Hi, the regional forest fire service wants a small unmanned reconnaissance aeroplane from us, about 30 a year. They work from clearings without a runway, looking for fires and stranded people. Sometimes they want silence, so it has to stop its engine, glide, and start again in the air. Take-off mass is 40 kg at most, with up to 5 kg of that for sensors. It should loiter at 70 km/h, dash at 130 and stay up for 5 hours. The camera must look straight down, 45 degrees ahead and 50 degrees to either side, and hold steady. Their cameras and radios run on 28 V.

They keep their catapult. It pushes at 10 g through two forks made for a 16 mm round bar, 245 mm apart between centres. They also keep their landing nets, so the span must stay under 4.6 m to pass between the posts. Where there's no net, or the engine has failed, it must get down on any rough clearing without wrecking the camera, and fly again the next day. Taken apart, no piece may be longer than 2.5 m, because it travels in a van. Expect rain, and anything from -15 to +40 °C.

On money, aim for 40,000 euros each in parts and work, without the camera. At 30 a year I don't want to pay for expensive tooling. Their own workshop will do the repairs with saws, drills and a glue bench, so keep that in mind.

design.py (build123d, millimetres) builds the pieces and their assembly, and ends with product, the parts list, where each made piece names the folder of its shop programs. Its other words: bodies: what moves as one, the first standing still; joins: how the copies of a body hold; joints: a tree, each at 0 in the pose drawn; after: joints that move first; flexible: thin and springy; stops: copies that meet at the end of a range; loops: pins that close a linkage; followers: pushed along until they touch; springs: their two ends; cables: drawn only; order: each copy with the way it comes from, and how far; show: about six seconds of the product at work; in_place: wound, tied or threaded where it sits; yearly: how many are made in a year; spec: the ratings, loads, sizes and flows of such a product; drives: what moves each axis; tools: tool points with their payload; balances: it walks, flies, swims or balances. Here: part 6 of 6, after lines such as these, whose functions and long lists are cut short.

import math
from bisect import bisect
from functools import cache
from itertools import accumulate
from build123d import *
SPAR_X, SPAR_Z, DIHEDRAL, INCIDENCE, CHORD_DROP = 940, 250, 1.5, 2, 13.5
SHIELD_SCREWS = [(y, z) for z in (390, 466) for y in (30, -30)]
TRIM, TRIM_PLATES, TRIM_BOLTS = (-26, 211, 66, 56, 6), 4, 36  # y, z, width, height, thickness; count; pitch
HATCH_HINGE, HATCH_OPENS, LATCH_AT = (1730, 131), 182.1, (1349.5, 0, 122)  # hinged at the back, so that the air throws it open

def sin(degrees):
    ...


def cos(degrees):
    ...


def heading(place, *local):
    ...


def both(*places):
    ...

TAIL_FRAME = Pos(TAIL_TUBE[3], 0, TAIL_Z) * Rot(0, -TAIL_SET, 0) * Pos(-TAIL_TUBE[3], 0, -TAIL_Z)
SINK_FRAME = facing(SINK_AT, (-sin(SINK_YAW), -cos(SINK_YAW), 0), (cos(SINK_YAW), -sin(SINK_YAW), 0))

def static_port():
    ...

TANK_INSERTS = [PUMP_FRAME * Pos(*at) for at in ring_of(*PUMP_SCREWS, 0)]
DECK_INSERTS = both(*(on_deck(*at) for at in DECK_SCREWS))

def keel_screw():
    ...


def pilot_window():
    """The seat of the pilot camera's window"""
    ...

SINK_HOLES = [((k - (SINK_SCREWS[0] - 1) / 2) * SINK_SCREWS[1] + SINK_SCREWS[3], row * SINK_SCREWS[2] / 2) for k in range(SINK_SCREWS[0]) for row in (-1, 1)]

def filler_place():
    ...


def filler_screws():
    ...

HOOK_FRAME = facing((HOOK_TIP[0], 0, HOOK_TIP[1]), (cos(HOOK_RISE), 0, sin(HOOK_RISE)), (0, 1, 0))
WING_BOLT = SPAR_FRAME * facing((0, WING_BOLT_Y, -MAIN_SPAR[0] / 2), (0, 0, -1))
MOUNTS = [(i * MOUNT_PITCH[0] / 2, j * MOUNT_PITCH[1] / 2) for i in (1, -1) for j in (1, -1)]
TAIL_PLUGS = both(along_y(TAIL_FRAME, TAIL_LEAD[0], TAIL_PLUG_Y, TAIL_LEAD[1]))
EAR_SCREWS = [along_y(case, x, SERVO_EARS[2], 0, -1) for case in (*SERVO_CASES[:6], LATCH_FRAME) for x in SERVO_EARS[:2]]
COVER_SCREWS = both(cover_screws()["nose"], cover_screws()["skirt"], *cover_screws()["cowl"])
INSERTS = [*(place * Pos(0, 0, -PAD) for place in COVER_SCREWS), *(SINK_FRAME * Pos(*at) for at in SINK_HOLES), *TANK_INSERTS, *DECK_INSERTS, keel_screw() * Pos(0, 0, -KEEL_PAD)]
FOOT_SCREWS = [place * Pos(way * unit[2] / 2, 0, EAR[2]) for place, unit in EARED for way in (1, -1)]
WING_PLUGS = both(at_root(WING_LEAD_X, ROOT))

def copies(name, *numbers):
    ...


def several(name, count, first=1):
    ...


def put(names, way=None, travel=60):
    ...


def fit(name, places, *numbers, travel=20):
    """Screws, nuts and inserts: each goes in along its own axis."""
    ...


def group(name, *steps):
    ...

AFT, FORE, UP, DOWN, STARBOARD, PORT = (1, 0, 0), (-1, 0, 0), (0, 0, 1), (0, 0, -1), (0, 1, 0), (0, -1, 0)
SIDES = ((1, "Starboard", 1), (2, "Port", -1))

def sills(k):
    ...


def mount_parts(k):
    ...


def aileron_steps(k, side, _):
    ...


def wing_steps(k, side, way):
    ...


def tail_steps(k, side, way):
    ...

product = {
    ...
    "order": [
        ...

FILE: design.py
        group("centre section", put("Front wing frame-1"), put("Joiner-1", AFT, 20), put("Rear wing frame-1", AFT, 20), put("@firewall", FORE, 100), put(several("Joiner bolt", 2) + several("Firewall bolt", 2), FORE, 70),
              put(several("Washer M6", 4), AFT, 20), put(several("Lock nut M6", 4), AFT, 20), put("@tank", AFT, 160), put("Anchor plate-1", AFT, 180), put("Cradle frame-1", AFT, 60),
              *(put(f"Longeron-{k}", (0, way, 0), 30) for k, _, way in SIDES), put("@launch frame", AFT, 20), put("Launch saddle-1", AFT, 20),
              *(put(f"Root plate-{k}", (0, way * cos(DIHEDRAL), sin(DIHEDRAL)), 280) for k, _, way in SIDES),
              *(put(copies("Wing pin", k, k + 2), heading(WING_PLUGS[k - 1], *UP), 30) for k in (1, 2)), *fit("Wing socket", WING_PLUGS, 1, 2, travel=25), put("@tank frame", FORE, 50),
              put("@bridge", FORE, 100), put("@deck", (1, 0, 1), 80), put(["Tank strap-1", "Keel strap-1"], DOWN, 20)),
        group("bay frame", put("Latch bracket-1"), put(["Servo case-8", "Servo arm-8"], DOWN, 50), *fit("Servo screw", EAR_SCREWS, 13, 14), put("Ejector spring-1", DOWN, 40), put("Ejector-1", DOWN, 110),
              put("Ejector pin-1", PORT, 20), put("Bay frame-1", FORE, 20)),
        group("tail block", put("Tail block-1"), *fit("Tail socket", TAIL_PLUGS, 1, 2, travel=40)),
        group("keel", put("Keel block-1"), *fit("Insert", INSERTS, len(INSERTS))),
        group("arch", put("Cover arch-1"), *fit("Insert", INSERTS, 1, 2)),
        group("seat", put("Sink seat-1"), *fit("Insert", INSERTS, *range(9, 19)), put("Safety switch-1", heading(SINK_FRAME, *UP), 30)),
        group("radio", put("Heat sink-1"), put("Radio-1", heading(SINK_FRAME, *DOWN), 20), put(several("Radio screw", 2), heading(SINK_FRAME, *DOWN), 40)),
        group("pod", put("Chin pod-1"), put("Link aerial-1", UP, 140), put("Pitot tube-1", FORE, 25)),
        group("dome", put("Rear dome-1"), put("Rear aerial-1", DOWN, 20)),
        group("nose cover", put("Nose cover-1"), put("Satellite aerial-1", DOWN, 100), put("Pilot window-1", heading(pilot_window(), *UP), 15)),
        group("hook", put("Hook rod-1"), put("Hook head-1", heading(HOOK_FRAME, *DOWN), 20), *(put(f"Barb-{k + 1}", heading(HOOK_FRAME, cos(45 + 90 * k), sin(45 + 90 * k), 0), 15) for k in range(4)),
              put("Hook socket-1", heading(HOOK_FRAME, *UP), 40), put("Hook pin-1", STARBOARD, 30)),
        group("hatch", put("Parachute hatch-1"), put("Parachute-1", UP, 80)),
        group("generator", put("Generator housing-1"), put("Generator stator-1", AFT, 45), *(put(mount_parts(k), FORE, 20) for k in range(1, len(MOUNTS) + 1)), put(several("Mount screw", 4), AFT, 50)),
        group("rotor", put("Rotor hub-1"), put("Generator rotor-1", FORE, 30)),
        group("engine", put(["Engine-1", "Silencer-1", "Crankshaft-1", "Throttle spindle-1"]), put("@rotor", FORE, 40), put("Hub washer-1", FORE, 10), put("Hub screw-1", FORE, 25), put("@generator", FORE, 50),
              put(several("Generator bolt", 4), FORE, 60), put(["Servo case-7", "Servo arm-7"], STARBOARD, 80), put(several("Throttle screw", 2), STARBOARD, 40)),
        group("damper", put("Damper base-1"), put("Damper hoop-1", AFT, 30), put("Damper head-1", FORE, 20), *(put(f"Damper hoop-{k + 1}", (cos(90 * k), sin(90 * k), 0), 30) for k in (1, 2, 3)),
              put("Screw eye-1", UP, 15), put("Touchdown switch-1", PORT, 20), put("Damper stud-1", DOWN, 20)),
        group("rear cowl", put("Rear cowl-1"), *fit("Insert", INSERTS, 5, 6, 7, 8), put("Baffle seal-1", FORE, 20), put("Shield tail-1", DOWN, 15), put(several("Shield tail screw", 3), DOWN, 15)),
        *[steps(*side) for steps in (aileron_steps, wing_steps, tail_steps) for side in SIDES],
        group("port half", put("Port shell-1"), put(sills(2), STARBOARD, 120)),
        put("Starboard shell-1"), put(sills(1), PORT, 120),
        put("@centre section", PORT, 480), *(put(name, PORT, 220) for name in ("@sensor frame", "Nose strap-1", "@avionics", "@bay frame", "Crown strap-1", "Fin strap-1", "@tail block", "@boom frame")),
        put(["Latch frame-1", "Fin stub-1"], PORT, 220), put("@keel", PORT, 220), put("@arch", PORT, 220), {"put": ["@hatch"], "path": [[0, -19, 0], [0, 0, -200]]},
        put("@port half", PORT, 380), put("Launch bar-1", PORT, 280), put("Drain tube-1", DOWN, 40), *fit("Static port", both(static_port()), 1, 2),
        # What wears or leaks goes in after the shells are shut, and comes out the same way
        {"put": ["@sensor"], "path": [[58, 0, 0], [0, 0, -160]]}, *({"put": [f"Sensor screw-{k}"], "path": [[16, 0, 0], [0, way * 45, 0], [0, 0, -160]]} for k, way in enumerate((1, -1, -1, 1), 1)),
        put("Starter controller-1", UP, 30), *fit("Foot screw", FOOT_SCREWS, 5, 6),
        {"put": ["Fuel bladder-1"], "in_place": "opened"}, put("Fuel pump-1", UP, 115), put(several("Pump screw", len(TANK_INSERTS)), UP, 20), put("Deck lid-1", (1, 0, 1), 200), *fit("Deck screw", DECK_INSERTS, *range(1, len(DECK_INSERTS) + 1)),
        put("@seat", PORT, 40), put("@radio", heading(SINK_FRAME, *UP), 50), put(several("Sink screw", len(SINK_HOLES)), heading(SINK_FRAME, *UP), 25),
        put("@pod", DOWN, 60), put("Skid-1", DOWN, 30), put("Fuel filler-1", heading(filler_place(), *UP), 30), *fit("Filler screw", filler_screws(), 1, 2),
        put(["Release case-1", "Release hook-1"], DOWN, 50), put(several("Release screw", 2), DOWN, 70), put("@dome", UP, 30),
        put("@hook", DOWN, 40), put(several("Hook washer", 2), UP, 15), put(several("Hook screw", 2), UP, 25),
        put("Hatch hinge-1", DOWN, 30), put("Hatch bolt-1", STARBOARD, 80), put("Lock nut M4-1", PORT, 15), put("Hatch buffer-1", DOWN, 15),
        put("Fin cap-1", UP, 50), put(several("Fin screw", 3), PORT, 25),
        put("Heat shield-1", AFT, 30), put(several("Shield screw", len(SHIELD_SCREWS)), AFT, 20),
        {"put": ["@engine"], "path": [[22, 0, 0], [0, 0, 3], [80, 0, 0]]}, put(several("Washer M8", 4), FORE, 20), put(several("Lock nut M8", 4), FORE, 20),

        put("Front cowl-1", FORE, 320), put("@rear cowl", AFT, 220), *fit("Cover screw", COVER_SCREWS, *range(3, 9)), put("@damper", UP, 50), put("Damper plug-1", UP, 40),
        put("Propeller-1", AFT, 45), put("Propeller washer-1", AFT, 15), put(several("Propeller bolt", 6), AFT, 50),
        put(["Tail tube-1", "Tail pin-1"], PORT, 380), *(put(f"@{side} tail", (0, way, 0), 320) for _, side, way in SIDES), put(several("Tail screw", 2), heading(TAIL_FRAME, *UP), 20),
        *(put(f"@{side} wing", (0, way * cos(DIHEDRAL), sin(DIHEDRAL)), 280) for _, side, way in SIDES), *fit("Wing bolt", both(WING_BOLT), 1, 2, travel=35),
        *(put(f"Trim plate-{k + 1}", UP, 80) for k in range(TRIM_PLATES)), put(several("Trim bolt", 2), FORE, 50), put(several("Washer M6", 2, 5), AFT, 20), put(several("Lock nut M6", 2, 5), AFT, 20),
        put("Battery-1", UP, 150), *fit("Foot screw", FOOT_SCREWS, 1, 2),
        put("@nose cover", (-1, 0, 0.6), 160), *fit("Cover screw", COVER_SCREWS, 1, 2), *fit("Keel screw", [keel_screw()], 1),
    ],
    "show": [
        {"move": {"throttle": 70, "propeller": 720}, "seconds": 1},
        {"move": {"propeller": 1800, "starboard aileron": 20, "port aileron": -15, "starboard rudder": 25, "port rudder": -25, "sensor tilt": 60}, "seconds": 1.2, "steady": True},
        {"move": {"propeller": 2880, "starboard aileron": -15, "port aileron": 20, "starboard rudder": -25, "port rudder": 25, "starboard elevator": 15, "port elevator": 15, "sensor roll": 45}, "seconds": 1.2, "steady": True},
        {"move": {"propeller": 3960, "starboard aileron": 0, "port aileron": 0, "starboard rudder": 0, "port rudder": 0, "starboard elevator": -20, "port elevator": -20, "sensor roll": -45, "sensor tilt": 0}, "seconds": 1.2, "steady": True},
        {"move": {"propeller": 4320, "throttle": 0, "starboard elevator": 0, "port elevator": 0, "sensor roll": 0, "latch": 90}, "seconds": 0.8},
        {"move": {"hatch": HATCH_OPENS}, "seconds": 0.6}, {"move": {"canopy release": 80}, "seconds": 0.3},
    ],
    "spec": {
        "size": [2380, 4170, None],
        "grams": 40000,  # take-off mass; 3.5 kg of it is fuel, which is not drawn
        "volts": 28,
        "hot": {"Engine-1": 180, "Silencer-1": 350},
        "loads": [
            {"on": "Launch bar-1", "newtons": 3900, "way": FORE},  # 10 g on the catapult
            *[{"on": "Release case-1", "newtons": 2400, "way": way} for way in (AFT, DOWN)],  # 6 g as the parachute opens behind, and as the aircraft swings under it
            {"on": "Damper base-1", "newtons": 6000, "way": DOWN},  # 15 g as the hoops begin to fold
            *[{"on": "Damper head-1", "newtons": 1400, "way": way} for way in (AFT, STARBOARD)],  # the ground's drag in a drifting landing, up to where the cage sways
            {"on": "Hook head-1", "newtons": 1200, "way": FORE},  # 3 g as it drops back onto the hook; the net itself stops it by wings and nose
        ],
    },
}
